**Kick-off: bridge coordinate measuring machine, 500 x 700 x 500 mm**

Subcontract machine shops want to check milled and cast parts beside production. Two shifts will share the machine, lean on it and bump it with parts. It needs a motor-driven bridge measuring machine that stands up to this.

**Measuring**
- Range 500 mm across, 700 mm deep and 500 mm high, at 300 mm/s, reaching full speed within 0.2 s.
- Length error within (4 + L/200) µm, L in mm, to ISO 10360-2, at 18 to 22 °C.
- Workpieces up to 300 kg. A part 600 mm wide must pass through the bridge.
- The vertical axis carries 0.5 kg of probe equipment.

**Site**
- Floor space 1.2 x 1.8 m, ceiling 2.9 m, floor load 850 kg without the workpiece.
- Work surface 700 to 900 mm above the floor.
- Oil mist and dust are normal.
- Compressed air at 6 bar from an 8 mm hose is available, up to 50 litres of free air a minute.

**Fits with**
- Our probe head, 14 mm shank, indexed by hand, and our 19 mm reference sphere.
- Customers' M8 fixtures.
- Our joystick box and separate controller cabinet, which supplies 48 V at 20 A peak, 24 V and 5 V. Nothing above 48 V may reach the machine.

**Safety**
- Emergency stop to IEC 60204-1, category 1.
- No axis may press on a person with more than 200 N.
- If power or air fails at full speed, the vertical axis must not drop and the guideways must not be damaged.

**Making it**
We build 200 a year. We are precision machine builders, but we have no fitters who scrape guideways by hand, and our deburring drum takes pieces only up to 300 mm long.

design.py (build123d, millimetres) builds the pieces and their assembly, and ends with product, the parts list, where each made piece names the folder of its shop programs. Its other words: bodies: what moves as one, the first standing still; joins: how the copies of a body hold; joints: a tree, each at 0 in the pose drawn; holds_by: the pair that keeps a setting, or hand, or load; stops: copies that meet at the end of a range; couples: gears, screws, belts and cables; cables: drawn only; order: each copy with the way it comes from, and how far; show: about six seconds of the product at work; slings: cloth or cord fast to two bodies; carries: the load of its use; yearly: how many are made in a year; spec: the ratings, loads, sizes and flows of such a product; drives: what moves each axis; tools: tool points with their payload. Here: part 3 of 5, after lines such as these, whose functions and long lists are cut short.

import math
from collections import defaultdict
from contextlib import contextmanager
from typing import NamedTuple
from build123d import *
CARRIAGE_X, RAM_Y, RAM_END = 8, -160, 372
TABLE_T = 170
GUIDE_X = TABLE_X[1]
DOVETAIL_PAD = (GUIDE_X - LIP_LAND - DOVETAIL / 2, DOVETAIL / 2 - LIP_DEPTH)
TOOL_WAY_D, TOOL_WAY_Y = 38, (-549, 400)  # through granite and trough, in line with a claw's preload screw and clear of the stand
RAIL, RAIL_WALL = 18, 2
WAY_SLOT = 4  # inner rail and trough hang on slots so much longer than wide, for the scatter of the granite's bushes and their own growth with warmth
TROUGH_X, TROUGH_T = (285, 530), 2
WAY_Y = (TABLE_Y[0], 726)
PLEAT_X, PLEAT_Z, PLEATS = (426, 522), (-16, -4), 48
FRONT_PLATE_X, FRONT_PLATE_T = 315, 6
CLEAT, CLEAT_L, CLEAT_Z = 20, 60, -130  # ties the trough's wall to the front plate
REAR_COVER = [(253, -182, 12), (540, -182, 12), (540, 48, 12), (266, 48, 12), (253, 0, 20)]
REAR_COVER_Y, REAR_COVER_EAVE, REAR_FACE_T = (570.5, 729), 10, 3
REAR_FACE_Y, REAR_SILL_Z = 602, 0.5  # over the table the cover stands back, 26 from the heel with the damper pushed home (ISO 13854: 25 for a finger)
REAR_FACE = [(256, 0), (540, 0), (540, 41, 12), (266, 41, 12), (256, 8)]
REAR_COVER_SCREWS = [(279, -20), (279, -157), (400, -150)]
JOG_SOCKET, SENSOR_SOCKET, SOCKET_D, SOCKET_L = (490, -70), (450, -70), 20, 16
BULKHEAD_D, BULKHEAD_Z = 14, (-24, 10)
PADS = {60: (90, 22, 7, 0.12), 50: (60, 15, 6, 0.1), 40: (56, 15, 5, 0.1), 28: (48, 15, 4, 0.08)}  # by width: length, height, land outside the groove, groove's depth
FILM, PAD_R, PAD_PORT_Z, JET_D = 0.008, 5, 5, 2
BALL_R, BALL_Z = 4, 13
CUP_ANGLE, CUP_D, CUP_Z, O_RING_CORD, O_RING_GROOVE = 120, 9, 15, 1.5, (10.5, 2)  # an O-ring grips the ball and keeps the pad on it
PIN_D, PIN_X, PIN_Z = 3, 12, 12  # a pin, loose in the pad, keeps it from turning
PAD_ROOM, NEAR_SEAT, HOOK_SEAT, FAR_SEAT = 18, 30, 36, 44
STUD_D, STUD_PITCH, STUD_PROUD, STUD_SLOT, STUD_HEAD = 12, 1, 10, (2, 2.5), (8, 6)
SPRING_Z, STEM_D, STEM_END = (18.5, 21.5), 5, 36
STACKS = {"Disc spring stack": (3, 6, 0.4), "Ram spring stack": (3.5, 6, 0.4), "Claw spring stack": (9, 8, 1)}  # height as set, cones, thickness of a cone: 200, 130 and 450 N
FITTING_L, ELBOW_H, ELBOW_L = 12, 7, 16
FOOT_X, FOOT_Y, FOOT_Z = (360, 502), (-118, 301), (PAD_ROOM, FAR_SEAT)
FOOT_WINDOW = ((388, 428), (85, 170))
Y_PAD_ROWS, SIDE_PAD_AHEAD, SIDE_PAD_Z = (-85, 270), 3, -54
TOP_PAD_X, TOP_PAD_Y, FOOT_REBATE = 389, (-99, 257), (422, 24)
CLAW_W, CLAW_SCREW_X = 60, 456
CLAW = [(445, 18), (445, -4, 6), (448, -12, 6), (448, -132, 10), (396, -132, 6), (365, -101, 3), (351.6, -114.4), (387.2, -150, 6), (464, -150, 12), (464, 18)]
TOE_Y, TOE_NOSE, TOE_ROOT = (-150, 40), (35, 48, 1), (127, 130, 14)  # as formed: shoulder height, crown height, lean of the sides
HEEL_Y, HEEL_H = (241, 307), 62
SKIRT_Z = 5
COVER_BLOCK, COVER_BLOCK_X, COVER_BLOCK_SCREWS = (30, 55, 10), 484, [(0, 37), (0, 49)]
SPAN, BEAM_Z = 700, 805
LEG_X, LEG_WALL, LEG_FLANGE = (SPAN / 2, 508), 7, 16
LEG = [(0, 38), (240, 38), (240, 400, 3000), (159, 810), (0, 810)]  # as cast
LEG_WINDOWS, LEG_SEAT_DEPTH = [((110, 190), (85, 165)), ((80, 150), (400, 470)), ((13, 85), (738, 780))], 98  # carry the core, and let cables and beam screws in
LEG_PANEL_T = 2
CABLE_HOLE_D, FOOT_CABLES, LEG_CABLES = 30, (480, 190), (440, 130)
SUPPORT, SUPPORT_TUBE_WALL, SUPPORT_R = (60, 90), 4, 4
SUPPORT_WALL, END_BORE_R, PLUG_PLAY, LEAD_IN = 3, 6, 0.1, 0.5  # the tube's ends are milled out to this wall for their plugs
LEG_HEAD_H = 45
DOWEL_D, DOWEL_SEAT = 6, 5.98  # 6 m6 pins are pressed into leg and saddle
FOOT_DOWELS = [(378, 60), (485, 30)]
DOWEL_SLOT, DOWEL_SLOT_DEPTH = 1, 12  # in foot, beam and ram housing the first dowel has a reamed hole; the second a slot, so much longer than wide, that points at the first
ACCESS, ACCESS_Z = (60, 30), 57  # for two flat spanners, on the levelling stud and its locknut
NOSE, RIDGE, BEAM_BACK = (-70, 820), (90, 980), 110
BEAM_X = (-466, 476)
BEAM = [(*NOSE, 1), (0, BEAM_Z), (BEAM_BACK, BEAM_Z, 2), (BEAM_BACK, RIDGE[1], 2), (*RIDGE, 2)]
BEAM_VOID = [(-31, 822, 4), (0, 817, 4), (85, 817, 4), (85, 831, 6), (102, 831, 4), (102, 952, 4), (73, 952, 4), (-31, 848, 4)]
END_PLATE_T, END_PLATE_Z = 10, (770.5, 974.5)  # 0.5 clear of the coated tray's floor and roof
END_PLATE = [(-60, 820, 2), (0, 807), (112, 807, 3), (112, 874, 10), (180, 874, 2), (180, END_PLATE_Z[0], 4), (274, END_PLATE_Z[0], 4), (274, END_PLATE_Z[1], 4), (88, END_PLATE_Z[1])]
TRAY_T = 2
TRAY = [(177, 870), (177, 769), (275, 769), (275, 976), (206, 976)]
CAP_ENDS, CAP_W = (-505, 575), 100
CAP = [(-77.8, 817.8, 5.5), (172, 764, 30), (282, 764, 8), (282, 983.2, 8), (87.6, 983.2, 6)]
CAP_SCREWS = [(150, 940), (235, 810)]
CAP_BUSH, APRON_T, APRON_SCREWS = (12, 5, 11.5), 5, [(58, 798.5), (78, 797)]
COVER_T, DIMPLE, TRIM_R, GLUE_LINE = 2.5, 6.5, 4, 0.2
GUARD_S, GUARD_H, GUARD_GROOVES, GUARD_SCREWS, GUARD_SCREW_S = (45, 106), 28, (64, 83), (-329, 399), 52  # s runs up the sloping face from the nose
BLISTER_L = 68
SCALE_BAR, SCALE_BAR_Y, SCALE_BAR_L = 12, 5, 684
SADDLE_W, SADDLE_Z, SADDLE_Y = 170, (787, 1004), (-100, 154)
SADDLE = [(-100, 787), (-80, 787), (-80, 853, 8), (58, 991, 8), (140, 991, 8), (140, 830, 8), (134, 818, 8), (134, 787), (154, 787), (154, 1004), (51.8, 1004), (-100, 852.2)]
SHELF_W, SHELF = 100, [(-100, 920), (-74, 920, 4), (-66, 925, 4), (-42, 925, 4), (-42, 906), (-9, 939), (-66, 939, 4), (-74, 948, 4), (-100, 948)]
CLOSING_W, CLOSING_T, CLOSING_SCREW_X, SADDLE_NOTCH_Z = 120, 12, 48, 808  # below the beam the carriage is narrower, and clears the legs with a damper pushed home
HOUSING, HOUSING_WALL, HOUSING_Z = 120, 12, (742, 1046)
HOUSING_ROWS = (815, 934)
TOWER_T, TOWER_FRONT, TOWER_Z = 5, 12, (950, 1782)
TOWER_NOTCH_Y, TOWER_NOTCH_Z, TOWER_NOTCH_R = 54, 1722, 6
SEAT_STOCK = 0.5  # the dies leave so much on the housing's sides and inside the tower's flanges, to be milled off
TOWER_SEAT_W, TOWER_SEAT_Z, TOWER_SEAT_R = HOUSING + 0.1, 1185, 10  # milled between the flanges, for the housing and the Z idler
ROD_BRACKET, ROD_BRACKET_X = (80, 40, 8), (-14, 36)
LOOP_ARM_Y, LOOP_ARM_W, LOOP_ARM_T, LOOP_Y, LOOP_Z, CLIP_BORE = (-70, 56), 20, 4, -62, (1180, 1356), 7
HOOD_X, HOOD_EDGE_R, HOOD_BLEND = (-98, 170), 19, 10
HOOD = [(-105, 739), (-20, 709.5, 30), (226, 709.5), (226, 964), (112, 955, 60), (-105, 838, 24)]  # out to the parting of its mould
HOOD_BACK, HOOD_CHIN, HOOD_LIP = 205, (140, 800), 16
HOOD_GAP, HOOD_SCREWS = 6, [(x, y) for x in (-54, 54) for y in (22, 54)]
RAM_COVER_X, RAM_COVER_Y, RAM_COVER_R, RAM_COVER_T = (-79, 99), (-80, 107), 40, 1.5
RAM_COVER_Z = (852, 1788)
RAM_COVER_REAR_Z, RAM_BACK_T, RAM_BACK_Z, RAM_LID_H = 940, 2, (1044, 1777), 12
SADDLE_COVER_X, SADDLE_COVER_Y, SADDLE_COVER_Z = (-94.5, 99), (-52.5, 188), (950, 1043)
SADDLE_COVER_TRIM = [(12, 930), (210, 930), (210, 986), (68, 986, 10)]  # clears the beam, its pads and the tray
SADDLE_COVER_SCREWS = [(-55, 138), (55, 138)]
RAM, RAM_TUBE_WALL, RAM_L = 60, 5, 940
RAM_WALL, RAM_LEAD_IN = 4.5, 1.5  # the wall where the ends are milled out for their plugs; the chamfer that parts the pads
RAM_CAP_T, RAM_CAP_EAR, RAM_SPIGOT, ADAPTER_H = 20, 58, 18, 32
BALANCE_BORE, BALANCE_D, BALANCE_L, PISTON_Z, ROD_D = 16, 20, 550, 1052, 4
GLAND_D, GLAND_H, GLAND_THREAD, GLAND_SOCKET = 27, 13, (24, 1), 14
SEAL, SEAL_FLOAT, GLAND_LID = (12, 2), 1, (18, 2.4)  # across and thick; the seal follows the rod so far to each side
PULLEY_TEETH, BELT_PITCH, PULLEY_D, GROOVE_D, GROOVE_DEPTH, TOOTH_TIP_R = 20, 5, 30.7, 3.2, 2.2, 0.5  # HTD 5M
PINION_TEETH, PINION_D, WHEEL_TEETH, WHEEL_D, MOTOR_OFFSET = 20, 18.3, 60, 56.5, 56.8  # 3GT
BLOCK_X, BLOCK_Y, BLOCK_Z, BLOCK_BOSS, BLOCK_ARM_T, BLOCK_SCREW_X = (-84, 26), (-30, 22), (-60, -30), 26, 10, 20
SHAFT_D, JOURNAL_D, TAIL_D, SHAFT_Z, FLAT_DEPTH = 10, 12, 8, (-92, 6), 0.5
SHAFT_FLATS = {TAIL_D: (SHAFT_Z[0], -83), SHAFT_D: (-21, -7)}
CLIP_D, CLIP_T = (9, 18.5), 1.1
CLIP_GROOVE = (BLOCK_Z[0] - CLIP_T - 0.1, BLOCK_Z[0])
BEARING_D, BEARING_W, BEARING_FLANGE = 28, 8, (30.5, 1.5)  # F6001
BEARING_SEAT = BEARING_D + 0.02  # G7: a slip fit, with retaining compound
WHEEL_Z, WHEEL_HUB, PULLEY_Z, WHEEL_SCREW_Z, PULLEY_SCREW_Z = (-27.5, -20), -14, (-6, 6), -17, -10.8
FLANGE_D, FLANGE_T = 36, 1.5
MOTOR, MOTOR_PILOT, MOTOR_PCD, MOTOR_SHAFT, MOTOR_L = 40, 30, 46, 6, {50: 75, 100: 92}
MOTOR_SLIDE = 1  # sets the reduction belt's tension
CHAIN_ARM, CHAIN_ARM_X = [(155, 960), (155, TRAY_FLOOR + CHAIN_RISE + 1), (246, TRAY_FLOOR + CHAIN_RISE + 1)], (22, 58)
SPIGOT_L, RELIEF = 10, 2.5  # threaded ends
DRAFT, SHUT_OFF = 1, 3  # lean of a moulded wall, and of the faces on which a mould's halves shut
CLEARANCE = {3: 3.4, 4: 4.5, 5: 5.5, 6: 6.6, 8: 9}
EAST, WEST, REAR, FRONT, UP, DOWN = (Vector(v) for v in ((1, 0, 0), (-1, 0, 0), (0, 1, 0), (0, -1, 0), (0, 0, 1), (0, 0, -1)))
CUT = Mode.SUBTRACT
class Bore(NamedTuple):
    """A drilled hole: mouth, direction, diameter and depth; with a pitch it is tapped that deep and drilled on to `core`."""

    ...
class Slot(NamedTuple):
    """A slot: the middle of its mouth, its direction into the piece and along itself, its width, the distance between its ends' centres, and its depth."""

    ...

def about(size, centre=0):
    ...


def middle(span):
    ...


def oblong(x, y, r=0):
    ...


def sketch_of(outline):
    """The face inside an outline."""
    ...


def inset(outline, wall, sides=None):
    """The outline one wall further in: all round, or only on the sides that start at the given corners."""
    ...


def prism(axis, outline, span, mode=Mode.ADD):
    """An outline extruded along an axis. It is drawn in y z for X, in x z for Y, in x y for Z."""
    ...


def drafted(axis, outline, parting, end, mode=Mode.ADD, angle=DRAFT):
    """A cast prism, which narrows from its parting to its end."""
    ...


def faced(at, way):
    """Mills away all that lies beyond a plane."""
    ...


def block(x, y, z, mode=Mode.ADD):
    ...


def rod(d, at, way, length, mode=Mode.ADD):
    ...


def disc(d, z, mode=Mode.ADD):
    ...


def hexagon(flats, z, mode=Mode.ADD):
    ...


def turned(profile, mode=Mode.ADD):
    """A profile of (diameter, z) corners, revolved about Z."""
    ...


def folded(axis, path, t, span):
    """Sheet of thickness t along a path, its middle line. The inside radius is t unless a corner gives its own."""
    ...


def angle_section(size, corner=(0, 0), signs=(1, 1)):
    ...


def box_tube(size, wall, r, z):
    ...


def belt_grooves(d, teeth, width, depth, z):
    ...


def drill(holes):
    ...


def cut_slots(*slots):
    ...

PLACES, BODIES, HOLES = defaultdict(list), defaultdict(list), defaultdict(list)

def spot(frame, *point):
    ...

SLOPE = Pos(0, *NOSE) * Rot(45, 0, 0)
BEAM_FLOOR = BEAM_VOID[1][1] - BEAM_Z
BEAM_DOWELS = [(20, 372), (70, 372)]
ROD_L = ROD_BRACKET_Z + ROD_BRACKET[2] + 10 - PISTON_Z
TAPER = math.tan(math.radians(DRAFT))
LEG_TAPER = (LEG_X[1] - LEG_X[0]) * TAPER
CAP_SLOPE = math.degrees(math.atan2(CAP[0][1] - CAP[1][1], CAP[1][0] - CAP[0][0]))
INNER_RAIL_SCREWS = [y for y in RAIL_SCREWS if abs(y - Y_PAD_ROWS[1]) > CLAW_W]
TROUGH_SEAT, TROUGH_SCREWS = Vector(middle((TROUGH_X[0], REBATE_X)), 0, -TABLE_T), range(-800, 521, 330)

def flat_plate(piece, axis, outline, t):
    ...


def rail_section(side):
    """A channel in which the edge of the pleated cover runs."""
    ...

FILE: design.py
RAIL_SLOTS = [Slot(REAR * y, EAST, REAR, CLEARANCE[4], WAY_SLOT, RAIL_WALL) for y in INNER_RAIL_SCREWS]


def make_inner_way_rail():
    with BuildPart() as rail:
        prism("Y", rail_section(1), WAY_Y)
        cut_slots(*RAIL_SLOTS)
    return rail.part


def make_outer_way_rail():
    with BuildPart() as rail:
        prism("Y", rail_section(-1), WAY_Y)
        drill(HOLES["Outer way rail"])
    return rail.part


TROUGH = [(TROUGH_X[0], -TABLE_T - TROUGH_T / 2), (TROUGH_X[1] - TROUGH_T / 2, -TABLE_T - TROUGH_T / 2), (TROUGH_X[1] - TROUGH_T / 2, 0)]


def make_trough():
    with BuildPart() as trough:
        folded("Y", TROUGH, TROUGH_T, WAY_Y)
        drill(HOLES["Trough"])
        cut_slots(*(Slot(TROUGH_SEAT + REAR * y, DOWN, REAR, CLEARANCE[6], WAY_SLOT, TROUGH_T) for y in TROUGH_SCREWS))
    return trough.part


def make_trough_cleat():
    return flat_plate("Trough cleat", "Z", oblong(about(CLEAT), about(CLEAT)), CLEAT_L)


def way_cover(y):
    """Pleated fabric between two end frames, which hold by hook-and-loop tape."""
    step = (y[1] - y[0] - 3) / PLEATS / 2
    folds = [(y[0] + 1.5 + k * step, (PLEAT_Z[0], PLEAT_Z[1] - 0.8)[k % 2]) for k in range(2 * PLEATS + 1)]
    with BuildPart() as cover:
        prism("X", folds + [(at, z + 0.8) for at, z in folds[::-1]], PLEAT_X)
        for end in (y[0] + 1, y[1] - 1):
            block(PLEAT_X, about(2, end), PLEAT_Z)
    return cover.part


def make_front_way_cover():
    return way_cover((WAY_Y[0], Y_PAD_ROWS[0] - CLAW_W / 2))


def make_rear_way_cover():
    return way_cover((Y_PAD_ROWS[1] + CLAW_W / 2, REAR_COVER_Y[1] - COVER_T))


def make_front_plate():
    return flat_plate("Front plate", "Z", oblong((FRONT_PLATE_X, TROUGH_X[1]), (-TABLE_T - TROUGH_T, 0), 4), FRONT_PLATE_T)


def formed_shell(body, *sizes):
    """A plastic cover of even wall. Its body function gives the skin, or, with a wall, the room inside it."""
    add(body(*sizes, 0))
    add(body(*sizes, COVER_T), mode=CUT)


def dimple(at, way, wall):
    """A recess for a screw's head in a cover's outer face."""
    with Locations(Plane(Vector(at) - way * (DIMPLE + wall), z_dir=way)):
        Cone(7 + 0.4 * wall, 17 + 0.4 * wall, 10, align=(Align.CENTER, Align.CENTER, Align.MIN), mode=CUT)


def rear_cover_body(wall):
    """Its roof falls toward the back."""
    (front, back), high = REAR_COVER_Y, REAR_COVER[2][1]
    rim = inset(REAR_COVER, wall)
    tail = inset([(x, min(z, REAR_COVER_EAVE), r) if z else (x, REAR_COVER_EAVE - high, r) for x, z, r in REAR_COVER], wall + (back - wall - front) * TAPER)
    with BuildPart() as body:
        loft([Plane.XZ.offset(-y) * sketch_of(section) for y, section in ((front, rim), (back - wall, tail))], ruled=True)
        fillet(body.edges().group_by(Axis.Y)[-1], 7 - wall)
        for x, z in REAR_COVER_SCREWS:
            dimple((x, back, z), REAR, wall)
    return body.part


REAR_COVER_TRIM = oblong((REAR_COVER[0][0] - 15, REAR_COVER[1][0] + 15), (REAR_COVER_Y[0] - 15, REAR_FACE_Y))
sill_z, face_y = REAR_SILL_Z + REAR_FACE_T / 2, REAR_FACE_Y - (GLUE_LINE + REAR_FACE_T) / 2
REAR_SILL = [(REAR_COVER_Y[0], sill_z), (face_y, sill_z), (face_y, REAR_FACE[2][1])]


def make_rear_cover():
    with BuildPart() as cover:
        formed_shell(rear_cover_body)
        prism("Z", REAR_COVER_TRIM, (REAR_SILL_Z - GLUE_LINE / 2, 2 * REAR_COVER[2][1]), CUT)
        drill(HOLES["Rear cover"])
    return cover.part


def make_rear_cover_face():
    """A sill behind the table's edge, and the upright that closes the cover."""
    with BuildPart() as face:
        folded("X", REAR_SILL, REAR_FACE_T, (REAR_FACE[0][0], REAR_FACE[1][0]))
        prism("Y", REAR_FACE, REAR_COVER_Y, Mode.INTERSECT)
    return face.part


def make_socket(*rings, keys=1):
    """Push-pull socket of size 2K, with so many contacts in its outer and its inner ring. Sockets of the same poles have different keys."""
    with BuildPart() as body:
        turned([(0, -SOCKET_L), (SOCKET_D, -SOCKET_L), (SOCKET_D, 0), (25, 0), (25, 4), (23, 5), (16, 5), (16, -8), (0, -8)])
        with Locations((0, 0, -3)), PolarLocations(8, keys, 120 - 30 * keys, 60 * keys):
            Box(2, 2, 10)
        for radius, contacts in zip((5.2, 2.8), rings):
            with Locations((0, 0, -6)), PolarLocations(radius, contacts):
                Cylinder(0.45, 4)
    return body.part


def make_air_bulkhead():
    back, front = BULKHEAD_Z
    with BuildPart() as union:
        disc(12, BULKHEAD_Z)
        disc(BULKHEAD_D, (back + 4, 0))
        hexagon(17, (0, 5))
        turned([(0, back), (6, back), (6, back + 15), (4, back + 15), (4, front - 15), (6, front - 15), (6, front), (0, front)], CUT)
    return union.part


def make_tray_grommet():
    hole, wall = CABLE_HOLE_D + 2, TRAY_T
    with BuildPart() as grommet:
        turned([(hole - 3, 2), (hole + 5, 2), (hole + 5, 0), (hole, 0), (hole, -wall), (hole + 5, -wall), (hole + 5, -wall - 2), (hole - 3, -wall - 2)])
    return grommet.part


# Air bearings


CUP_APEX = BALL_Z - BALL_R / math.sin(math.radians(CUP_ANGLE / 2))
CUP_SLOPE, CUP_RELIEF = 1 / math.tan(math.radians(CUP_ANGLE / 2)), 2
CUP_FLOOR = CUP_APEX + BALL_R * CUP_SLOPE
CUP_MOUTH, O_RING_Z = STUD_D + 2, about(O_RING_GROOVE[1], BALL_Z)
CUP = [(0, CUP_APEX), (CUP_RELIEF, CUP_APEX), (CUP_RELIEF, CUP_APEX + CUP_RELIEF / 2 * CUP_SLOPE), (2 * BALL_R, CUP_FLOOR), (CUP_D, CUP_FLOOR),
       (CUP_D, O_RING_Z[0]), *((O_RING_GROOVE[0], z) for z in O_RING_Z), (CUP_D, O_RING_Z[1]), (CUP_D, CUP_Z), (CUP_MOUTH, CUP_Z), (CUP_MOUTH, NEAR_SEAT), (0, NEAR_SEAT)]


def pad_passages(width):
    """From the fitting to the middle, for the jet, and for the pin."""
    length, height = PADS[width][:2]
    return [Bore((length / 2, 0, PAD_PORT_Z), (-1, 0, 0), 4, length / 2 + 1.5), Bore((0, 0, FILM), (0, 0, 1), JET_D, PAD_PORT_Z - 1, reamed=True),
            Bore((PIN_X, 0, height), (0, 0, -1), PIN_D + 0.4, height - PIN_Z + 1.5)]


def pad_groove(width):
    """The middle line of the groove's ring. A second groove crosses it through the jet."""
    length, _, land, _ = PADS[width]
    return oblong(about(length - 2 * land), about(width - 2 * land), 2)


def make_air_pad(width):
    length, height, land, deep = PADS[width]
    vee = [(0, FILM + deep), (-deep - FILM, 0), (deep + FILM, 0)]
    with BuildPart() as pad:
        prism("Z", oblong(about(length), about(width), PAD_R), (FILM, height))
        turned(CUP, CUT)
        sweep(Plane.YZ * Pos(width / 2 - land, 0) * sketch_of(vee), sketch_of(pad_groove(width)).wire(), mode=CUT)
        prism("Y", vee, about(width - 2 * land), CUT)
        drill(HOLES[f"Air pad {width}"] + pad_passages(width))
    return pad.part


def make_pad_o_ring():
    with BuildPart() as ring:
        Torus(BALL_R + O_RING_CORD / 2, O_RING_CORD / 2)
    return ring.part


def make_spring_pin(length):
    """Drawn closed up in its hole"""
    d = PIN_D + 0.04
    with BuildPart() as pin:
        turned([(1.8, 0), (d - 0.4, 0), (d, 0.6), (d, length - 0.6), (d - 0.4, length), (1.8, length)])
    return pin.part


def make_jet():
    with BuildPart() as jet:
        turned([(0.2, 0.1), (JET_D + 0.02, 0.1), (JET_D + 0.02, 2.3), (JET_D - 0.2, 2.6), (1, 2.6), (1, 0.8), (0.2, 0.5)])
    return jet.part


def make_air_fitting():
    with BuildPart() as fitting:
        turned([(2, -3), (5, -3), (5, 0), (7, 0), (7, FITTING_L), (4, FITTING_L), (4, 4), (2, 4)])
        hexagon(7.5, (0, 4))
        disc(2, (0, 4), CUT)
    return fitting.part


def make_air_elbow():
    """Its body swivels on the stud."""
    with BuildPart() as elbow:
        turned([(0, -3), (5, -3), (5, 0), (8.5, 0), (8.5, ELBOW_H + 4.5, 1), (0, ELBOW_H + 4.5)])
        rod(7, UP * ELBOW_H, EAST, ELBOW_L)
        hexagon(2.5, (ELBOW_H + 2.5, ELBOW_H + 4.5), CUT)
        disc(2.4, (-3, ELBOW_H + 1.5), CUT)
        rod(2, UP * ELBOW_H, EAST, ELBOW_L, CUT)
        rod(4, (ELBOW_L, 0, ELBOW_H), WEST, 10, CUT)
    return elbow.part


def stud_profile(start, seat):
    end = seat + STUD_PROUD
    return [(STUD_D - 1.6, start), (STUD_D, start + 0.8), (STUD_D, end - 0.8), (STUD_D - 1.6, end)]


def ball_end():
    with Locations((0, 0, BALL_Z)):
        Sphere(BALL_R, arc_size2=0, align=(Align.CENTER, Align.CENTER, Align.MAX))


def driver_slot(end):
    block(about(STUD_D), about(STUD_SLOT[0]), (end - STUD_SLOT[1], end), CUT)


def make_ball_stud(seat):
    with BuildPart() as stud:
        turned([(0, BALL_Z), (2 * BALL_R, BALL_Z), (2 * BALL_R, PAD_ROOM - 2), *stud_profile(PAD_ROOM - 2, seat), (0, seat + STUD_PROUD)])
        ball_end()
        driver_slot(seat + STUD_PROUD)
    return stud.part


def levelling_stud_blank():
    end = FAR_SEAT + STUD_PROUD
    with BuildPart() as blank:
        turned([(0, BALL_Z), (2 * BALL_R, BALL_Z), (2 * BALL_R, PAD_ROOM - 2), *stud_profile(PAD_ROOM - 2, FAR_SEAT), (STUD_D - 1.6, end + STUD_HEAD[1]), (0, end + STUD_HEAD[1])])
        ball_end()
    return blank.part


def make_levelling_stud():
    end = FAR_SEAT + STUD_PROUD
    with BuildPart() as stud:
        add(levelling_stud_blank())
        faced(UP * end, UP)
        hexagon(STUD_HEAD[0], (end, end + STUD_HEAD[1]))
    return stud.part


def make_plunger():
    stem = STEM_D - 0.04
    with BuildPart() as plunger:
        turned([(0, BALL_Z), (2 * BALL_R, BALL_Z), (2 * BALL_R, 16.5), (10, 16.5), (10, SPRING_Z[0]), (stem, SPRING_Z[0]), (stem, STEM_END - 0.5), (stem - 1, STEM_END), (0, STEM_END)])
        ball_end()
    return plunger.part


def make_disc_spring_stack(piece):
    """DIN 2093, 10 x 5.2. Two discs that nest are drawn as one cone"""
    height, cones, t = STACKS[piece]
    high = height / cones
    with BuildPart() as stack:
        for k in range(cones):
            z, (low, top) = SPRING_Z[0] + k * high, ((5.2, 10), (10, 5.2))[k % 2]
            land = 0.1 * (top - low)
            turned([(low, z), (low + land, z), (top, z + high - t), (top, z + high), (top - land, z + high), (low, z + t)])
    return stack.part


def make_preload_screw():
    end = NEAR_SEAT + STUD_PROUD
    with BuildPart() as sleeve:
        turned([(STEM_D, SPRING_Z[1]), *stud_profile(SPRING_Z[1], NEAR_SEAT), (STEM_D, end)])
        driver_slot(end)
    return sleeve.part


# The bridge

STOCK = 3.5  # on the machined faces of castings, at the parting


def foot_casting():
    z = (FOOT_Z[1] + STOCK, FOOT_Z[0] - STOCK)
    with BuildPart() as casting:
        drafted("Z", oblong(FOOT_X, FOOT_Y, 8), *z)
        drafted("Z", oblong(*FOOT_WINDOW, 15), *z, CUT, angle=-2 * DRAFT)
    return casting.part


FOOT_SLOT = Slot(Vector(*FOOT_DOWELS[1], FOOT_Z[1]), DOWN, (Vector(FOOT_DOWELS[0]) - Vector(FOOT_DOWELS[1])).normalized(), DOWEL_D, DOWEL_SLOT, DOWEL_SLOT_DEPTH)


def make_bearing_foot():
    with BuildPart() as foot:
        add(foot_casting())
        faced((0, 0, FOOT_Z[0]), DOWN)
        faced((0, 0, FOOT_Z[1]), UP)
        block((FOOT_X[0], FOOT_REBATE[0]), FOOT_Y, (0, FOOT_REBATE[1]), CUT)
        drill(HOLES["Bearing foot"])
        cut_slots(FOOT_SLOT)
    return foot.part


CLAW_HOOK_SEAT = Vector(DOVETAIL_PAD[0], 0, DOVETAIL_PAD[1]) + (WEST + DOWN).normalized() * HOOK_SEAT


def claw_casting():
    with BuildPart() as casting:
        for y in about(CLAW_W + 2 * STOCK):
            drafted("Y", inset(CLAW, -STOCK, sides=(6, 8, 9)), 0, y)
    return casting.part


def make_claw():
    with BuildPart() as claw:
        add(claw_casting())
        for at, way in ((REAR * CLAW_W / 2, REAR), (FRONT * CLAW_W / 2, FRONT), (UP * FOOT_Z[0], UP), (EAST * (GUIDE_X + FAR_SEAT), EAST), (CLAW_HOOK_SEAT, WEST + DOWN)):
            faced(at, way)
        drill(HOLES["Claw"])
    return claw.part


def leg_body():
    """Its inner wall runs on down past the foot."""
    with BuildPart() as body:
        drafted("X", LEG, LEG_X[0], LEG_X[1] + STOCK)
        drafted("X", oblong((0, LEG[1][0]), (SKIRT_Z, FOOT_Z[1])), LEG_X[0], LEG_X[0] + LEG_WALL)
    return body.part

def leg_core_prints():
    return [Solid.extrude_taper((Plane.YZ.offset(LEG_X[1] - LEG_WALL - 10) * sketch_of(oblong(y, z, 12))).face(), EAST * 50, 2 * DRAFT) for y, z in LEG_WINDOWS]


def leg_core():
    room = [(y, z, r or 6) for y, z, r in inset(inset(LEG, LEG_WALL), LEG_FLANGE, sides=(0, 3))]
    with BuildPart() as core:
        drafted("X", room, LEG_X[0] + LEG_WALL, LEG_X[1] - LEG_WALL)
        fillet(core.edges().group_by(Axis.X)[0] + core.edges().group_by(Axis.X)[-1], 3)
        add(leg_core_prints())
    return core.part


def leg_casting():
    """A closed box, for it alone keeps the bridge square."""
    with BuildPart() as casting:
        add(leg_body())
        add(leg_core(), mode=CUT)
    return casting.part


LEG_SEAT = oblong(LEG_WINDOWS[-1][0], (BEAM_Z - LEG_FLANGE - 35, BEAM_Z - LEG_FLANGE), 10)  # under the beam screws' heads


def make_drive_leg():
    with BuildPart() as leg:
        add(leg_casting())
        faced((LEG_X[1], 0, 0), EAST)
        faced((0, 0, BEAM_Z), UP)
        block((LEG_X[0] + LEG_WALL, LEG_X[1]), (-1, LEG[1][0] + 1), (0, FOOT_Z[1]), CUT)
        prism("X", LEG_SEAT, (LEG_X[1] - LEG_SEAT_DEPTH, LEG_X[1]), CUT)
        drill(HOLES["Drive leg"])
    return leg.part


def make_leg_panel():
    outline = inset(inset(inset(LEG, LEG_TAPER), SKIRT_Z - LEG[0][1] - LEG_TAPER, sides=(0,)), 4, sides=(3,))
    return flat_plate("Leg panel", "X", [(y, z, r or 2) for y, z, r in outline], LEG_PANEL_T)


FOOT_COVER_X = (LEG_X[0], LEG_X[1] + LEG_PANEL_T)


def toe_section(shoulder, crown, lean):
    (left, right), half = FOOT_COVER_X, (FOOT_COVER_X[1] - FOOT_COVER_X[0]) / 2 - lean
    return [(left, SKIRT_Z), (right, SKIRT_Z), (right - lean, shoulder, 7), (middle(FOOT_COVER_X), 2 * crown - shoulder, 0.43 * half ** 2 / (crown - shoulder)), (left + lean, shoulder, 7)]


def toe_body(wall):
    sections = [inset(toe_section(*end), wall, sides=(1, 2, 3, 4)) for end in (TOE_NOSE, TOE_ROOT)]
    with BuildPart() as body:
        loft([Plane.XZ.offset(-y) * sketch_of(section) for y, section in zip((TOE_Y[0] - 1, TOE_Y[1]), sections)], ruled=True)
        faced((0, TOE_Y[0] + wall, SKIRT_Z), FRONT + UP * TAPER)
        faced((0, TOE_Y[1], SKIRT_Z), REAR + UP * TAPER)
        fillet(body.edges().filter_by(lambda edge: edge.center().Y < TOE_Y[0] + 5 and edge.center().Z > SKIRT_Z + 1), 5 - wall)
    return body.part


TOE_TRIM = [(x, (x - LEG_X[0]) * TAPER + y) for x, y, _ in oblong(about(220, middle(FOOT_COVER_X)), (-0.4, TOE_Y[1] + 5))]  # follows the leg's draft


def make_toe_cover():
    with BuildPart() as cover:
        formed_shell(toe_body)
        prism("Z", TOE_TRIM, (0, 2 * TOE_ROOT[1]), CUT)
    return cover.part


def heel_body(wall):
    with BuildPart() as body:
        drafted("Z", inset(oblong(FOOT_COVER_X, (HEEL_Y[0] - 50, HEEL_Y[1]), 8), wall), SKIRT_Z, HEEL_H - wall)
        fillet(body.edges().group_by(Axis.Z)[-1], 6 - wall)
    return body.part


def make_heel_cover():
    with BuildPart() as cover:
        formed_shell(heel_body)
        faced((0, HEEL_Y[0], 0), FRONT)
    return cover.part


def make_cover_block():
    width, length, height = COVER_BLOCK
    with BuildPart() as mount:
        prism("X", [(0, 0), (length, 0), (length, height), (height * TAPER, height)], about(width))
        drill(HOLES["Cover block"])
    return mount.part


def end_bore(size, wall, play=0):
    """The milled end of a tube; with play, the plug that goes into it."""
    return oblong(*(about(side - 2 * wall - play) for side in size), END_BORE_R)


def milled_end(outline, at, depth):
    """Opens a tube's end to an outline, with a lead-in. A negative depth goes down."""
    prism("Z", outline, (at, at + depth), CUT)
    drafted("Z", inset(outline, -LEAD_IN), at, at + math.copysign(LEAD_IN, depth), CUT, angle=45)


SUPPORT_BORE = end_bore(SUPPORT, SUPPORT_WALL)
ACCESS_WINDOW = oblong(about(ACCESS[0]), about(ACCESS[1], ACCESS_Z), END_BORE_R)


def make_support_leg():
    with BuildPart() as leg:
        box_tube(SUPPORT, SUPPORT_TUBE_WALL, SUPPORT_R, (SKIRT_Z, BEAM_Z))
        milled_end(SUPPORT_BORE, SKIRT_Z, FAR_SEAT - SKIRT_Z)
        milled_end(SUPPORT_BORE, BEAM_Z, -LEG_HEAD_H)
        prism("X", ACCESS_WINDOW, (-SUPPORT[0], 0), CUT)
        drill(HOLES["Support leg"])
    return leg.part


def make_access_plug():
    """Its ribs are drawn squeezed to a plain skirt"""
    with BuildPart() as plug:
        prism("Z", oblong(about(ACCESS[0] + 5), about(ACCESS[1] + 5), END_BORE_R + 2.5), (0, 1.5))
        box_tube([side + 0.06 for side in ACCESS], 1.5, END_BORE_R, (-SUPPORT_WALL, 0))
    return plug.part


def make_trough_plug():
    """Its ribs are drawn squeezed to a plain skirt"""
    d = TOOL_WAY_D + 0.06
    with BuildPart() as plug:
        turned([(0, 0), (d - 3, 0), (d - 3, -4), (d - 1, -4), (d, -TROUGH_T), (d, 0), (d + 5, 0), (d + 5, 1.5, 1), (0, 1.5)])
    return plug.part


def tube_plug(piece, outline, height):
    with BuildPart() as plug:
        prism("Z", outline, (0, height))
        chamfer(plug.edges().filter_by(Plane.XY), LEAD_IN)
        drill(HOLES[piece])
    return plug.part


SUPPORT_PLUG = end_bore(SUPPORT, SUPPORT_WALL, PLUG_PLAY)


def make_support_head():
    return tube_plug("Support head", SUPPORT_PLUG, LEG_HEAD_H)


def make_support_shoe():
    return tube_plug("Support shoe", SUPPORT_PLUG, FAR_SEAT - PAD_ROOM)


BEAM_SKIN = 0.6  # milled off the three tracks
BEAM_EXTRUSION = inset(BEAM, -BEAM_SKIN, sides=(1, 2, 4))
BEAM_SLOT = Slot(Vector(*BEAM_DOWELS[1][::-1], BEAM_Z), UP, FRONT, DOWEL_D, DOWEL_SLOT, BEAM_FLOOR)


def make_beam():
    with BuildPart() as beam:
        prism("X", BEAM_EXTRUSION, BEAM_X)
        for at, way in ((UP * BEAM_Z, DOWN), (REAR * BEAM_BACK, REAR), ((0, *NOSE), FRONT + UP)):
            faced(at, way)
        prism("X", BEAM_VOID, BEAM_X, CUT)
        drill(HOLES["Beam"])
        cut_slots(BEAM_SLOT)
    return beam.part


def make_left_end_plate():
    return flat_plate("Left end plate", "X", END_PLATE, END_PLATE_T)


def make_right_end_plate():
    return flat_plate("Right end plate", "X", END_PLATE, END_PLATE_T)


TRAY_X = (BEAM_X[0] - END_PLATE_T, BEAM_X[1] + END_PLATE_T)


def make_cable_tray():
    with BuildPart() as tray:
        folded("X", TRAY, TRAY_T, TRAY_X)
        drill(HOLES["Cable tray"])
    return tray.part


def make_scale_bar():
    with BuildPart() as bar:
        Box(SCALE_BAR_L, SCALE_BAR, SCALE_BAR)
        drill(HOLES["Scale bar"])
    return bar.part


GUARD_X = (CAP_ENDS[0] + CAP_W + 0.3, CAP_ENDS[1] - CAP_W - 0.3)
GUARD_POST = about(14, GUARD_SCREW_S)
GUARD = [(GUARD_S[0], 0), (GUARD_POST[1], 0), (GUARD_POST[1], GUARD_H - 3, 2), (GUARD_S[1], GUARD_H - 3, 0.5), (GUARD_S[1], GUARD_H, 2),
         *((s + ds, GUARD_H - deep) for s in GUARD_GROOVES[::-1] for ds, deep in ((2, 0), (1, 1), (-1, 1), (-2, 0))), (GUARD_S[0], GUARD_H, 3)]
GUARD_VOID = oblong(about(8, GUARD_SCREW_S), (3, GUARD_H - 3), 0.4)


def make_belt_guard():
    with BuildPart() as guard:
        prism("X", GUARD, GUARD_X)
        prism("X", GUARD_VOID, GUARD_X, CUT)
        drill(HOLES["Belt guard"])
    return guard.part


def blister(root, side, wall):
    """The rounded end of the belt guard, over a pulley."""
    tip, (low, high), narrower = root + side * (BLISTER_L - wall), (GUARD_S[0] + wall, GUARD_S[1] - wall), BLISTER_L * TAPER
    with BuildPart() as dome:
        prism("Z", [(root, low), (tip, low + narrower, 20 - wall), (tip, high - narrower, 20 - wall), (root, high)], (-5, GUARD_H + 1))
        faced((root, 0, GUARD_H - wall), UP + EAST * side * TAPER)
        fillet(dome.edges().filter_by(lambda edge: edge.center().Z > GUARD_H - 5 and abs(edge.center().X - root) > 1), 8 - wall)
    return SLOPE * dome.part


def end_cap_body(side, wall):
    end = CAP_ENDS[side > 0]
    with BuildPart() as body:
        drafted("X", inset(CAP, wall - CAP_W * TAPER), end - side * CAP_W, end - side * wall)
        fillet(body.edges().group_by(Axis.X)[-(side > 0)], 5 - wall)
        add(blister(end - side * CAP_W, side, wall))
        fillet(body.edges(Select.NEW).filter_by(lambda edge: abs(edge.center().X - end) < CAP_W - 1), 1 + wall)
        for y, z in CAP_SCREWS:
            dimple((end, y, z), EAST * side, wall)
    return body.part


def leg_notch(side):
    leg_side, leg_back = (LEG_X[1] + LEG_PANEL_T, 169) if side > 0 else (-SPAN / 2 - SUPPORT[0], SUPPORT[1])
    return inset(oblong((side * SPAN / 2, leg_side), (0, leg_back), TRIM_R - 1), -1.3)


def end_cap(piece, side):
    with BuildPart() as cap:
        formed_shell(end_cap_body, side)
        prism("Z", leg_notch(side), (CAP[1][1] - 5, BEAM_Z), CUT)
        drill(HOLES[piece])
    return cap.part


def make_cap_bush():
    d, bore, length = CAP_BUSH
    with BuildPart() as bush:
        add(make_ring(bore, d, 2 * length))
        faced(UP * length, UP + FRONT * math.tan(math.radians(CAP_SLOPE)))
    return bush.part


def make_left_end_cap():
    return end_cap("Left end cap", -1)


def make_right_end_cap():
    return end_cap("Right end cap", 1)


def leg_apron(piece, side, leg_back):
    """Carries the end cap's sloping underside on round the top of the leg."""
    (nose_y, nose_z, _), (back, low, _) = CAP[:2]
    front = NOSE[0] + 2
    high, leg_face = nose_z + (low - nose_z) * (front - nose_y) / (back - nose_y), side * SPAN / 2
    with BuildPart() as skirt:
        prism("X", [(front, high), (back, low), (back, low + COVER_T), (front, high + COVER_T)], (leg_face, GUARD_X[side > 0]))
        block((leg_face, CAP_ENDS[side > 0]), (-0.5, leg_back + 0.5), (low, BEAM_Z), CUT)
        prism("X", [(front, high), (back, low), (back, BEAM_Z - 0.4), (0, BEAM_Z - 0.4), (front, high + COVER_T)], (leg_face - side * APRON_T, leg_face))
        drill(HOLES[piece])
    return skirt.part


def make_left_apron():
    return leg_apron("Left apron", -1, SUPPORT[1])


def make_right_apron():
    return leg_apron("Right apron", 1, CAP[1][0])


# The carriage


def saddle_casting():
    with BuildPart() as casting:
        for side in (-1, 1):
            drafted("X", inset(SADDLE, -STOCK, sides=(0, 7, 8, 9, 10, 11)), 0, side * (SADDLE_W / 2 + STOCK))
            drafted("X", inset(SHELF, -STOCK, sides=(8,)), 0, side * SHELF_W / 2)
    return casting.part


SADDLE_SEAT_X = (SHELF_W / 2 + 4, SADDLE_W / 2)  # the two milled strips under the front locknuts


def make_saddle():
    with BuildPart() as saddle:
        add(saddle_casting())
        for way, at in ((EAST, SADDLE_W / 2), (WEST, SADDLE_W / 2), (FRONT, -SADDLE_Y[0]), (REAR, SADDLE_Y[1]), (DOWN, -SADDLE_Z[0]), (UP, SADDLE_Z[1])):
            faced(way * at, way)
        with Locations(*(SLOPE * Pos(side * (SADDLE_SEAT_X[0] + 25), 110, FAR_SEAT + 5) for side in (-1, 1))):
            Box(50, 300, 10, mode=CUT)
        for side in (-1, 1):
            block((side * CLOSING_W / 2, side * SADDLE_W), SADDLE_Y, (SADDLE_Z[0], SADDLE_NOTCH_Z), CUT)
        drill(HOLES["Saddle"])
    return saddle.part


def make_closing_plate():
    return flat_plate("Closing plate", "Z", oblong(about(CLOSING_W), (SADDLE_Y[0] + 0.5, SADDLE_Y[1]), 5), CLOSING_T)


def make_chain_arm():
    with BuildPart() as arm:
        folded("X", CHAIN_ARM, TRAY_T, CHAIN_ARM_X)
        drill(HOLES["Chain arm"])
    return arm.part


HOUSING_BORE = about(HOUSING - 2 * HOUSING_WALL)
HOUSING_SECTION = [oblong(about(HOUSING + 2 * SEAT_STOCK), about(HOUSING), 2), oblong(HOUSING_BORE, HOUSING_BORE, 1)]
HOUSING_SLOT = Slot(Vector(0, HOUSING / 2, HOUSING_ROWS[1]), FRONT, DOWN, DOWEL_D, DOWEL_SLOT, HOUSING_WALL)
tower_half = [(HOUSING / 2 - SEAT_STOCK, HOUSING / 2, 1), (HOUSING / 2 - SEAT_STOCK, TOWER_FRONT, 1), (HOUSING / 2 + TOWER_T, TOWER_FRONT, 1), (HOUSING / 2 + TOWER_T, HOUSING / 2 + TOWER_T, 3)]
TOWER = tower_half + [(-x, y, r) for x, y, r in tower_half[::-1]]


def make_ram_housing():
    with BuildPart() as housing:
        prism("Z", HOUSING_SECTION[0], HOUSING_Z)
        prism("Z", HOUSING_SECTION[1], HOUSING_Z, CUT)
        for way in (WEST, EAST):
            faced(way * HOUSING / 2, way)
        drill(HOLES["Ram housing"])
        cut_slots(HOUSING_SLOT)
    return housing.part


def make_tower():
    with BuildPart() as tower:
        prism("Z", TOWER, TOWER_Z)
        prism("Y", oblong(about(TOWER_SEAT_W), (TOWER_Z[0] - 2 * TOWER_SEAT_R, TOWER_SEAT_Z), TOWER_SEAT_R), (0, HOUSING / 2), CUT)
        prism("X", oblong((0, TOWER_NOTCH_Y), (TOWER_NOTCH_Z, TOWER_Z[1] + 20), TOWER_NOTCH_R), (0, HOUSING), CUT)  # for the motor's tail
        drill(HOLES["Tower"])
    return tower.part


def make_loop_arm():
    return flat_plate("Loop arm", "Z", oblong(LOOP_ARM_Y, about(LOOP_ARM_W), 4), LOOP_ARM_T)


def make_cable_clip():
    centre = (0, -5, CLIP_BORE / 2 + 1.2)
    with BuildPart() as clip:
        block((-2, 15), about(10), (0, 2))
        rod(CLIP_BORE + 2, centre, REAR, 10)
        rod(CLIP_BORE, centre, REAR, 10, CUT)
        drill(HOLES["Cable clip"])
    return clip.part


ROD_BRACKET_SECTION = angle_section(ROD_BRACKET, (HOUSING / 2, 0), (-1, 1))
ROD_SEAT = (11.985, 3)  # 12 N7, for a GE 4 spherical plain bearing


def make_rod_bracket():
    with BuildPart() as bracket:
        prism("X", ROD_BRACKET_SECTION, ROD_BRACKET_X)
        disc(ROD_SEAT[0], (ROD_BRACKET[2] - ROD_SEAT[1], ROD_BRACKET[2]), CUT)
        drill(HOLES["Rod bracket"])
    return bracket.part


RAM_COVER_PLAN = [(x, y, r) for (x, y, _), r in zip(oblong(RAM_COVER_X, RAM_COVER_Y), (RAM_COVER_R, RAM_COVER_R, 2, 2))]


def hood_body(wall):
    """It widens toward the back, where it leaves its tool."""
    brow, chin, low, *roof = inset(HOOD, wall, sides=(0, 1, 3, 4, 5))
    front, back = brow[0], low[0]

    def plan(x, y, r=0):
        wider = (back - y) * TAPER
        return [(x[0] + wall, y, r), (x[1] - wall, y, r), (x[1] - wall + wider, back), (x[0] + wall - wider, back)]

    with BuildPart() as collar:
        prism("Z", plan((RAM_COVER_X[0] - 3.5, RAM_COVER_X[1] + 3.5), RAM_COVER_Y[0] - 3.5 + wall, RAM_COVER_R + 3.5 - wall), (brow[1] + 40, 1100))
        prism("X", [(y, z + HOOD_LIP, r) for y, z, r in roof[:2]] + [(front, roof[2][1] + HOOD_LIP), (front, 1100), (back, 1100)], HOOD_X, CUT)
        fillet(collar.edges().filter_by(lambda edge: edge.bounding_box().min.Z > roof[2][1] and edge.center().Y < back - 1 and (edge.center().Y < 0 or abs(edge.center().X) > 50)), 3.2 - wall)
    with BuildPart() as body:
        prism("X", [(front, low[1] - 1), (back, low[1] - 1), *roof], about(400))
        prism("Z", plan(HOOD_X, front), (low[1] - 1, 1100), Mode.INTERSECT)
        on_side = lambda edge: abs(edge.center().X - middle(HOOD_X)) > 1 and edge.center().Y < back - 1
        fillet(body.edges().filter_by(lambda edge: on_side(edge) and edge.center().Z > low[1]), HOOD_EDGE_R - wall)
        ahead = (front - 5, brow[1] + 5 * (brow[1] - chin[1]) / (chin[0] - front))
        prism("X", [ahead, chin, low, (back, low[1] - 1), (front - 5, low[1] - 1)], about(400), CUT)
        fillet(body.edges().filter_by(lambda edge: edge.bounding_box().max.Z < brow[1] + 0.5 and (on_side(edge) or edge.center().Y < front + 1)), 5 - wall)
        add(collar.part)
        fillet(body.edges(Select.NEW).filter_by(lambda edge: edge.center().Y < back - 1), HOOD_BLEND + wall)
    return body.part


def on_slope(s, n):
    """y and z, from the ram's axis, of a rounded corner s up the beam's sloping face and n plus the hood's gap above it."""
    point = spot(SLOPE, 0, s, n + HOOD_GAP)
    return (point.Y - RAM_Y, point.Z, TRIM_R)


def flared(outline, angle=DRAFT):
    """An opening in the hood, with draft on its two sides."""
    return [(x + side * (y - outline[0][1]) * math.tan(math.radians(angle)), y, r) for (x, y, r), side in zip(outline, (0, 0, 1, -1))]


HOOD_OUT, guard_low, guard_high = HOOD_BACK + 25, GUARD_S[0] - HOOD_GAP, GUARD_S[1] + HOOD_GAP
past_guard = guard_high + GUARD_H * math.tan(math.radians(45 + SHUT_OFF + DRAFT))
HOOD_BEAM_CUT = [on_slope(s, n) for s, n in ((-HOOD_GAP, 0), (guard_low, 0), (guard_low, GUARD_H), (guard_high, GUARD_H), (past_guard, 0), (170, 0))]  # it draws off forward over the guard
chin_fall = (HOOD_OUT - HOOD_BEAM_CUT[0][0]) * math.tan(math.radians(SHUT_OFF - DRAFT))
HOOD_BEAM_CUT += [(HOOD_OUT, HOOD_BEAM_CUT[-1][1] + 1), (HOOD_OUT, HOOD_CHIN[1] - chin_fall), (HOOD_BEAM_CUT[0][0], HOOD_CHIN[1], TRIM_R)]
HOOD_CHIN_CUT = oblong(about(310, middle(HOOD_X)), (HOOD_CHIN[0], HOOD_OUT))
HOOD_RAM_CUT = flared(oblong(about(RAM + 14), (-RAM / 2 - 4, HOOD_CHIN[0] + 15), TRIM_R), SHUT_OFF)
HOOD_MOUTH = flared(inset(inset(RAM_COVER_PLAN, -0.3), RAM_COVER_Y[1] - HOOD_OUT, sides=(2,)))
HOOD_SADDLE_CUT = flared(oblong((SADDLE_COVER_X[0] - 1.5, RAM_COVER_X[0] + 15), (RAM_COVER_Y[1] - 1, HOOD_OUT), TRIM_R))


def hood_moulding():
    with BuildPart() as cover:
        formed_shell(hood_body)
        faced((0, HOOD_BACK, HOOD[4][1]), REAR + UP * TAPER)
        prism("X", HOOD_BEAM_CUT, about(400), CUT)
        prism("Z", HOOD_CHIN_CUT, (HOOD[2][1], HOOD_CHIN[1] + 1), CUT)
        prism("Z", HOOD_RAM_CUT, (HOOD[2][1], HOUSING_Z[0]), CUT)
        prism("Z", HOOD_MOUTH, (HOOD[5][1], 1100), CUT)
        prism("Z", HOOD_SADDLE_CUT, (HOOD[5][1], 1100), CUT)
    return cover.part


def make_carriage_cover():
    with BuildPart() as cover:
        add(hood_moulding())
        drill(HOLES["Carriage cover"])
    return cover.part


def saddle_cover_body(wall):
    low, high = SADDLE_COVER_Z
    with BuildPart() as body:
        drafted("Z", inset(oblong(SADDLE_COVER_X, (SADDLE_COVER_Y[0] - 20, SADDLE_COVER_Y[1]), 12), wall), low, high - wall)
        fillet(body.edges().group_by(Axis.Z)[-1], 8 - wall)
        for x, y in SADDLE_COVER_SCREWS:
            dimple((x, y, high), UP, wall)
    return body.part


def make_saddle_cover():
    with BuildPart() as cover:
        formed_shell(saddle_cover_body)
        faced((0, SADDLE_COVER_Y[0], 0), FRONT)
        prism("X", SADDLE_COVER_TRIM, about(400), CUT)
        drill(HOLES["Saddle cover"])
    return cover.part


cover_left, cover_right, cover_front = RAM_COVER_X[0] + RAM_COVER_T / 2, RAM_COVER_X[1] - RAM_COVER_T / 2, RAM_COVER_Y[0] + RAM_COVER_T / 2
RAM_COVER = [(cover_left, RAM_COVER_Y[1]), (cover_left, cover_front, RAM_COVER_R - RAM_COVER_T), (cover_right, cover_front, RAM_COVER_R - RAM_COVER_T), (cover_right, RAM_COVER_Y[1])]
back_step, back_y = (RAM_COVER_T + RAM_BACK_T) / 2, RAM_COVER_Y[1] - RAM_BACK_T / 2
RAM_BACK = [(cover_left + back_step, back_y - 24), (cover_left + back_step, back_y), (cover_right - back_step, back_y), (cover_right - back_step, back_y - 24)]


def make_ram_cover():
    with BuildPart() as cover:
        folded("Z", RAM_COVER, RAM_COVER_T, RAM_COVER_Z)
        prism("X", [(RAM_COVER_Y[0] + RAM_COVER_R + 5, RAM_COVER_Z[0]), (RAM_COVER_Y[1], RAM_COVER_Z[0]), (RAM_COVER_Y[1], RAM_COVER_REAR_Z)], HOOD_X, CUT)
        drill(HOLES["Ram cover"])
    return cover.part


def make_ram_cover_back():
    with BuildPart() as back:
        folded("Z", RAM_BACK, RAM_BACK_T, RAM_BACK_Z)
        for z in range(1680, 1741, 12):  # motor vents
            prism("Y", oblong(about(100, middle(RAM_COVER_X)), about(5, z), 2), about(2 * RAM_BACK_T, back_y), CUT)
        drill(HOLES["Ram cover back"])
    return back.part


def make_ram_cover_lid():
    plan = [(x, y, max(r, 8)) for x, y, r in RAM_COVER_PLAN]
    with BuildPart() as lid:
        prism("Z", plan, (0, RAM_LID_H))
        fillet(lid.edges().group_by(Axis.Z)[-1], 7)
        prism("Z", inset(plan, RAM_COVER_T + 0.1), (-10, 0))
        prism("Z", inset(plan, RAM_COVER_T + COVER_T), (-10, RAM_LID_H - COVER_T), CUT)
    return lid.part


# The ram and its counterbalance


RAM_BORE, RAM_PLUG = (end_bore((RAM, RAM), RAM_WALL, play) for play in (0, PLUG_PLAY))


def make_ram():
    with BuildPart() as ram:
        box_tube((RAM, RAM), RAM_TUBE_WALL, 0, (0, RAM_L))
        chamfer(ram.faces().sort_by(Axis.Z)[-1].outer_wire().edges(), RAM_LEAD_IN)
        milled_end(RAM_BORE, 0, ADAPTER_H)
        milled_end(RAM_BORE, RAM_L, -RAM_SPIGOT - 1)
        drill(HOLES["Ram"])
    return ram.part


def make_head_adapter():
    return tube_plug("Head adapter", RAM_PLUG, ADAPTER_H)


def make_ram_cap():
    half = RAM / 2
    with BuildPart() as cap:
        prism("Z", [(-half, -half, 2), (half, -half, 2), (half, -10, 9), (RAM_CAP_EAR, -10, 3), (RAM_CAP_EAR, 10, 3), (half, 10, 9), (half, half, 2), (-half, half, 2)], (0, RAM_CAP_T))
        prism("Z", RAM_PLUG, (-RAM_SPIGOT, 0))
        chamfer(cap.edges().group_by(Axis.Z)[0], LEAD_IN)
        drill(HOLES["Ram cap"])
    return cap.part


LID_Z = GLAND_H - GLAND_LID[1]
GLAND_CHAMBER, SEAL_ROOM = 8, (SEAL[0] + 2 * SEAL_FLOAT, LID_Z - SEAL[1] - 0.1)
GLAND = [(BALANCE_D + 0.1, -RAM_CAP_T), (GLAND_THREAD[0] - 1.4, -RAM_CAP_T), (GLAND_THREAD[0], 0.7 - RAM_CAP_T), (GLAND_THREAD[0], -RELIEF), (GLAND_THREAD[0] - 1.6, -RELIEF), (GLAND_THREAD[0] - 1.6, 0),
         (GLAND_D, 0), (GLAND_D, GLAND_H - 0.5), (GLAND_D - 1, GLAND_H), (GLAND_LID[0], GLAND_H), (GLAND_LID[0], LID_Z), (SEAL_ROOM[0], LID_Z), SEAL_ROOM, (GLAND_CHAMBER, SEAL_ROOM[1]),
         (GLAND_CHAMBER, GLAND_SOCKET - RAM_CAP_T), (BALANCE_D + 0.1, GLAND_SOCKET - RAM_CAP_T)]


def make_balance_gland():
    """Closes the tube's top, well clear of the rod. Screwed home in its own ram cap, it is scribed at the front; flats and port are cut to that mark, and the two stay a pair."""
    with BuildPart() as gland:
        turned(GLAND)
        for way in (FRONT, REAR):
            faced(way * (GLAND_D / 2 - 1), way)
        drill(HOLES["Balance gland"])
    return gland.part


SEAL_BORE, LID_BORE = ROD_D + 0.05, ROD_D + 2 * SEAL_FLOAT


def make_rod_seal():
    """A gap seal. The air holds it against the lid, on which it slides sideways with the rod."""
    return make_ring(SEAL_BORE, *SEAL)


def make_gland_lid():
    d, t = GLAND_LID[0] + 0.05, GLAND_LID[1]
    with BuildPart() as lid:
        turned([(LID_BORE, 0), (d - 0.6, 0), (d, 0.3), (d, t), (LID_BORE, t)])
    return lid.part


def make_balance_tube():
    with BuildPart() as tube:
        disc(BALANCE_D, (0, BALANCE_L))
        disc(BALANCE_BORE, (0, BALANCE_L), CUT)
    return tube.part


ROD_THREADS = (10, 19)


def make_piston_rod():
    with BuildPart() as wire:
        disc(ROD_D, (0, ROD_L))
    return wire.part


def make_ball_piston():
    with BuildPart() as ball:
        Sphere(BALANCE_BORE / 2 - 0.006)
        drill(HOLES["Ball piston"])
    return ball.part


def make_spherical_bearing():
    """Ball and ring are drawn as one"""
    with BuildPart() as bearing:
        turned([(ROD_D, -2.5), (6, -2.5), (7.5, -1.5), (12, -1.5), (12, 1.5), (7.5, 1.5), (6, 2.5), (ROD_D, 2.5)])
    return bearing.part


# The drives


def make_drive_block():
    left, (low, high) = BLOCK_X[0], BLOCK_Z
    with BuildPart() as housing:
        prism("Z", oblong(BLOCK_X, BLOCK_Y, 3), BLOCK_Z)
        block((left, -BLOCK_BOSS), BLOCK_Y, (low, high - BLOCK_ARM_T), CUT)
        recess, deep = BEARING_FLANGE[0] + 0.4, BEARING_FLANGE[1]
        mouth = [(0, 0), (recess, 0), (recess, deep), (BEARING_SEAT + 0.8, deep), (BEARING_SEAT, deep + 0.4)]
        turned([(d, low + z) for d, z in mouth] + [(d, high - z) for d, z in mouth[::-1]], CUT)
        with BuildSketch(Plane.XY.offset(high)), Locations((-MOTOR_OFFSET, 0)):
            SlotCenterToCenter(MOTOR_SLIDE, MOTOR_PILOT)
        extrude(amount=-BLOCK_ARM_T, mode=CUT)
        drill(HOLES["Drive block"])
    return housing.part


def make_ring(bore, outside, width):
    with BuildPart() as ring:
        disc(outside, (0, width))
        disc(bore, (0, width), CUT)
    return ring.part


def make_bearing_outer_ring():
    with BuildPart() as ring:
        add(make_ring(17.1, BEARING_D, BEARING_W))
        add(make_ring(17.1, *BEARING_FLANGE))
    return ring.part


def make_drive_shaft():
    (tail, nose), clip, (low, high) = SHAFT_Z, CLIP_GROOVE, BLOCK_Z
    seat, eased, thin, free = JOURNAL_D + 0.006, JOURNAL_D - 0.4, TAIL_D - 0.03, SHAFT_D - 0.03  # k5 under the bearings
    with BuildPart() as shaft:
        turned([(0, tail), (thin - 1, tail), (thin, tail + 0.5), (thin, clip[0] - 2), (eased, clip[0] - 2), (eased, clip[0]), (CLIP_D[0], clip[0]), (CLIP_D[0], low), (eased, low), (seat, low + 0.6),
                (seat, low + BEARING_W), (eased, low + BEARING_W), (eased, high - BEARING_W), (seat, high - BEARING_W), (seat, high), (15, high), (15, WHEEL_Z[0]),
                (free, WHEEL_Z[0]), (free, nose - 0.5), (free - 1, nose), (0, nose)])
        for d, z in SHAFT_FLATS.items():
            block(about(d), (d / 2 - FLAT_DEPTH, d), z, CUT)
        drill(HOLES["Drive shaft"])
    return shaft.part


def make_shaft_clip():
    with BuildPart() as clip:
        add(make_ring(*CLIP_D, CLIP_T))
        block((0, CLIP_D[1]), about(7.6), (0, CLIP_T), CUT)
    return clip.part


def reduction_pulley(piece, d, teeth, bore):
    with BuildPart() as pulley:
        disc(d, WHEEL_Z)
        belt_grooves(d, teeth, 1.7, 1.15, WHEEL_Z)
        disc(bore + 10, (WHEEL_Z[1], WHEEL_HUB))
        if teeth == PINION_TEETH:
            for z in (WHEEL_Z[0] - 1, WHEEL_Z[1]):
                disc(d + 4, (z, z + 1))
        disc(bore, (WHEEL_Z[0] - 1, WHEEL_HUB), CUT)
        drill(HOLES[piece])
    return pulley.part


def make_reduction_wheel():
    return reduction_pulley("Reduction wheel", WHEEL_D, WHEEL_TEETH, SHAFT_D)


def make_motor_pinion():
    return reduction_pulley("Motor pinion", PINION_D, PINION_TEETH, MOTOR_SHAFT)


PULLEY = [(SHAFT_D, WHEEL_HUB), (19.4, WHEEL_HUB), (20, WHEEL_HUB + 0.3), (20, PULLEY_Z[0] - FLANGE_T), (FLANGE_D, PULLEY_Z[0] - FLANGE_T), (FLANGE_D, PULLEY_Z[0]), (PULLEY_D, PULLEY_Z[0]),
          (PULLEY_D, PULLEY_Z[1]), (SHAFT_D, PULLEY_Z[1])]


def pulley_blank():
    with BuildPart() as blank:
        turned(PULLEY)
    return blank.part


def groove_centres():
    """The centres of a groove's root, and of the two tip radii that blend it into the pulley's rim."""
    root, tip, between = PULLEY_D / 2 - GROOVE_DEPTH + GROOVE_D / 2, PULLEY_D / 2 - TOOTH_TIP_R, GROOVE_D / 2 + TOOTH_TIP_R
    angle = math.degrees(math.acos((root ** 2 + tip ** 2 - between ** 2) / (2 * root * tip)))
    return EAST * root, [(EAST * tip).rotate(Axis.Z, turn) for turn in (angle, -angle)]


def make_drive_pulley():
    """The teeth's tips are rounded, for the fillets at the roots of the belt's teeth"""
    root, tips = groove_centres()
    flanks, rims = [root + (tip - root).normalized() * GROOVE_D / 2 for tip in tips], [tip.normalized() * PULLEY_D / 2 for tip in tips]
    with BuildSketch() as groove:
        with BuildLine():
            RadiusArc(rims[0], flanks[0], TOOTH_TIP_R)
            ThreePointArc(flanks[0], root + WEST * GROOVE_D / 2, flanks[1])
            RadiusArc(flanks[1], rims[1], TOOTH_TIP_R)
            Polyline(rims[1], EAST * FLANGE_D / 2, rims[0])
        make_face()
    with BuildPart() as pulley:
        add(pulley_blank())
        with BuildSketch(Plane.XY.offset(PULLEY_Z[0])):
            with PolarLocations(0, PULLEY_TEETH):
                add(groove.sketch)
        extrude(amount=PULLEY_Z[1] - PULLEY_Z[0], dir=UP, mode=CUT)
        drill(HOLES["Drive pulley"])
    return pulley.part


def make_pulley_flange():
    with BuildPart() as flange:
        disc(FLANGE_D, (0, FLANGE_T))
        drill(HOLES["Pulley flange"])
    return flange.part


def make_motor(watts):
    """48 V servo motor with encoder: 40 mm flange, 30 mm pilot, 46 mm bolt circle."""
    tail = -MOTOR_L[watts]
    with BuildPart() as motor:
        prism("Z", oblong(about(MOTOR), about(MOTOR), 3), (-14, 0))
        prism("Z", oblong(about(MOTOR), about(MOTOR), 9), (tail + 22, -14))
        prism("Z", oblong(about(MOTOR - 2), about(MOTOR - 2), 12), (tail, tail + 22))
        prism("Z", oblong(about(18), (MOTOR / 2 - 4, MOTOR / 2 + 11), 2), (tail, tail + 20))  # power and encoder plugs
        disc(MOTOR_PILOT - 0.04, (0, 2.5))
        disc(MOTOR_SHAFT + 0.1, (-30, 2.5), CUT)
        drill(HOLES[f"Motor {watts} W"])
    return motor.part


def make_motor_shaft():
    with BuildPart() as shaft:
        disc(MOTOR_SHAFT, (-30, 26))
        block(about(MOTOR_SHAFT), (MOTOR_SHAFT / 2 - FLAT_DEPTH, MOTOR_SHAFT), (12, 26), CUT)
    return shaft.part


def closed_belt(centres, near, far, t, z):
    """A closed toothed belt round two wheels of these diameters; its teeth are left off"""
    with BuildPart() as loop:
        for grow, mode in ((t, Mode.ADD), (0, CUT)):
            a, b = near / 2 + grow, far / 2 + grow
            sine = (a - b) / centres
            cosine = math.sqrt(1 - sine ** 2)
            with BuildSketch(Plane.XY.offset(z[0])):
                with BuildLine():
                    first = ThreePointArc((-a * sine, -a * cosine), (a, 0), (-a * sine, a * cosine))
                    second = ThreePointArc((-centres - b * sine, b * cosine), (-centres - b, 0), (-centres - b * sine, -b * cosine))
                    Line(first @ 1, second @ 0)
                    Line(second @ 1, first @ 0)
                make_face()
            extrude(amount=z[1] - z[0], mode=mode)
    return loop.part


def make_reduction_belt():
    return closed_belt(MOTOR_OFFSET, WHEEL_D, PINION_D, 1.2, about(6, middle(WHEEL_Z)))
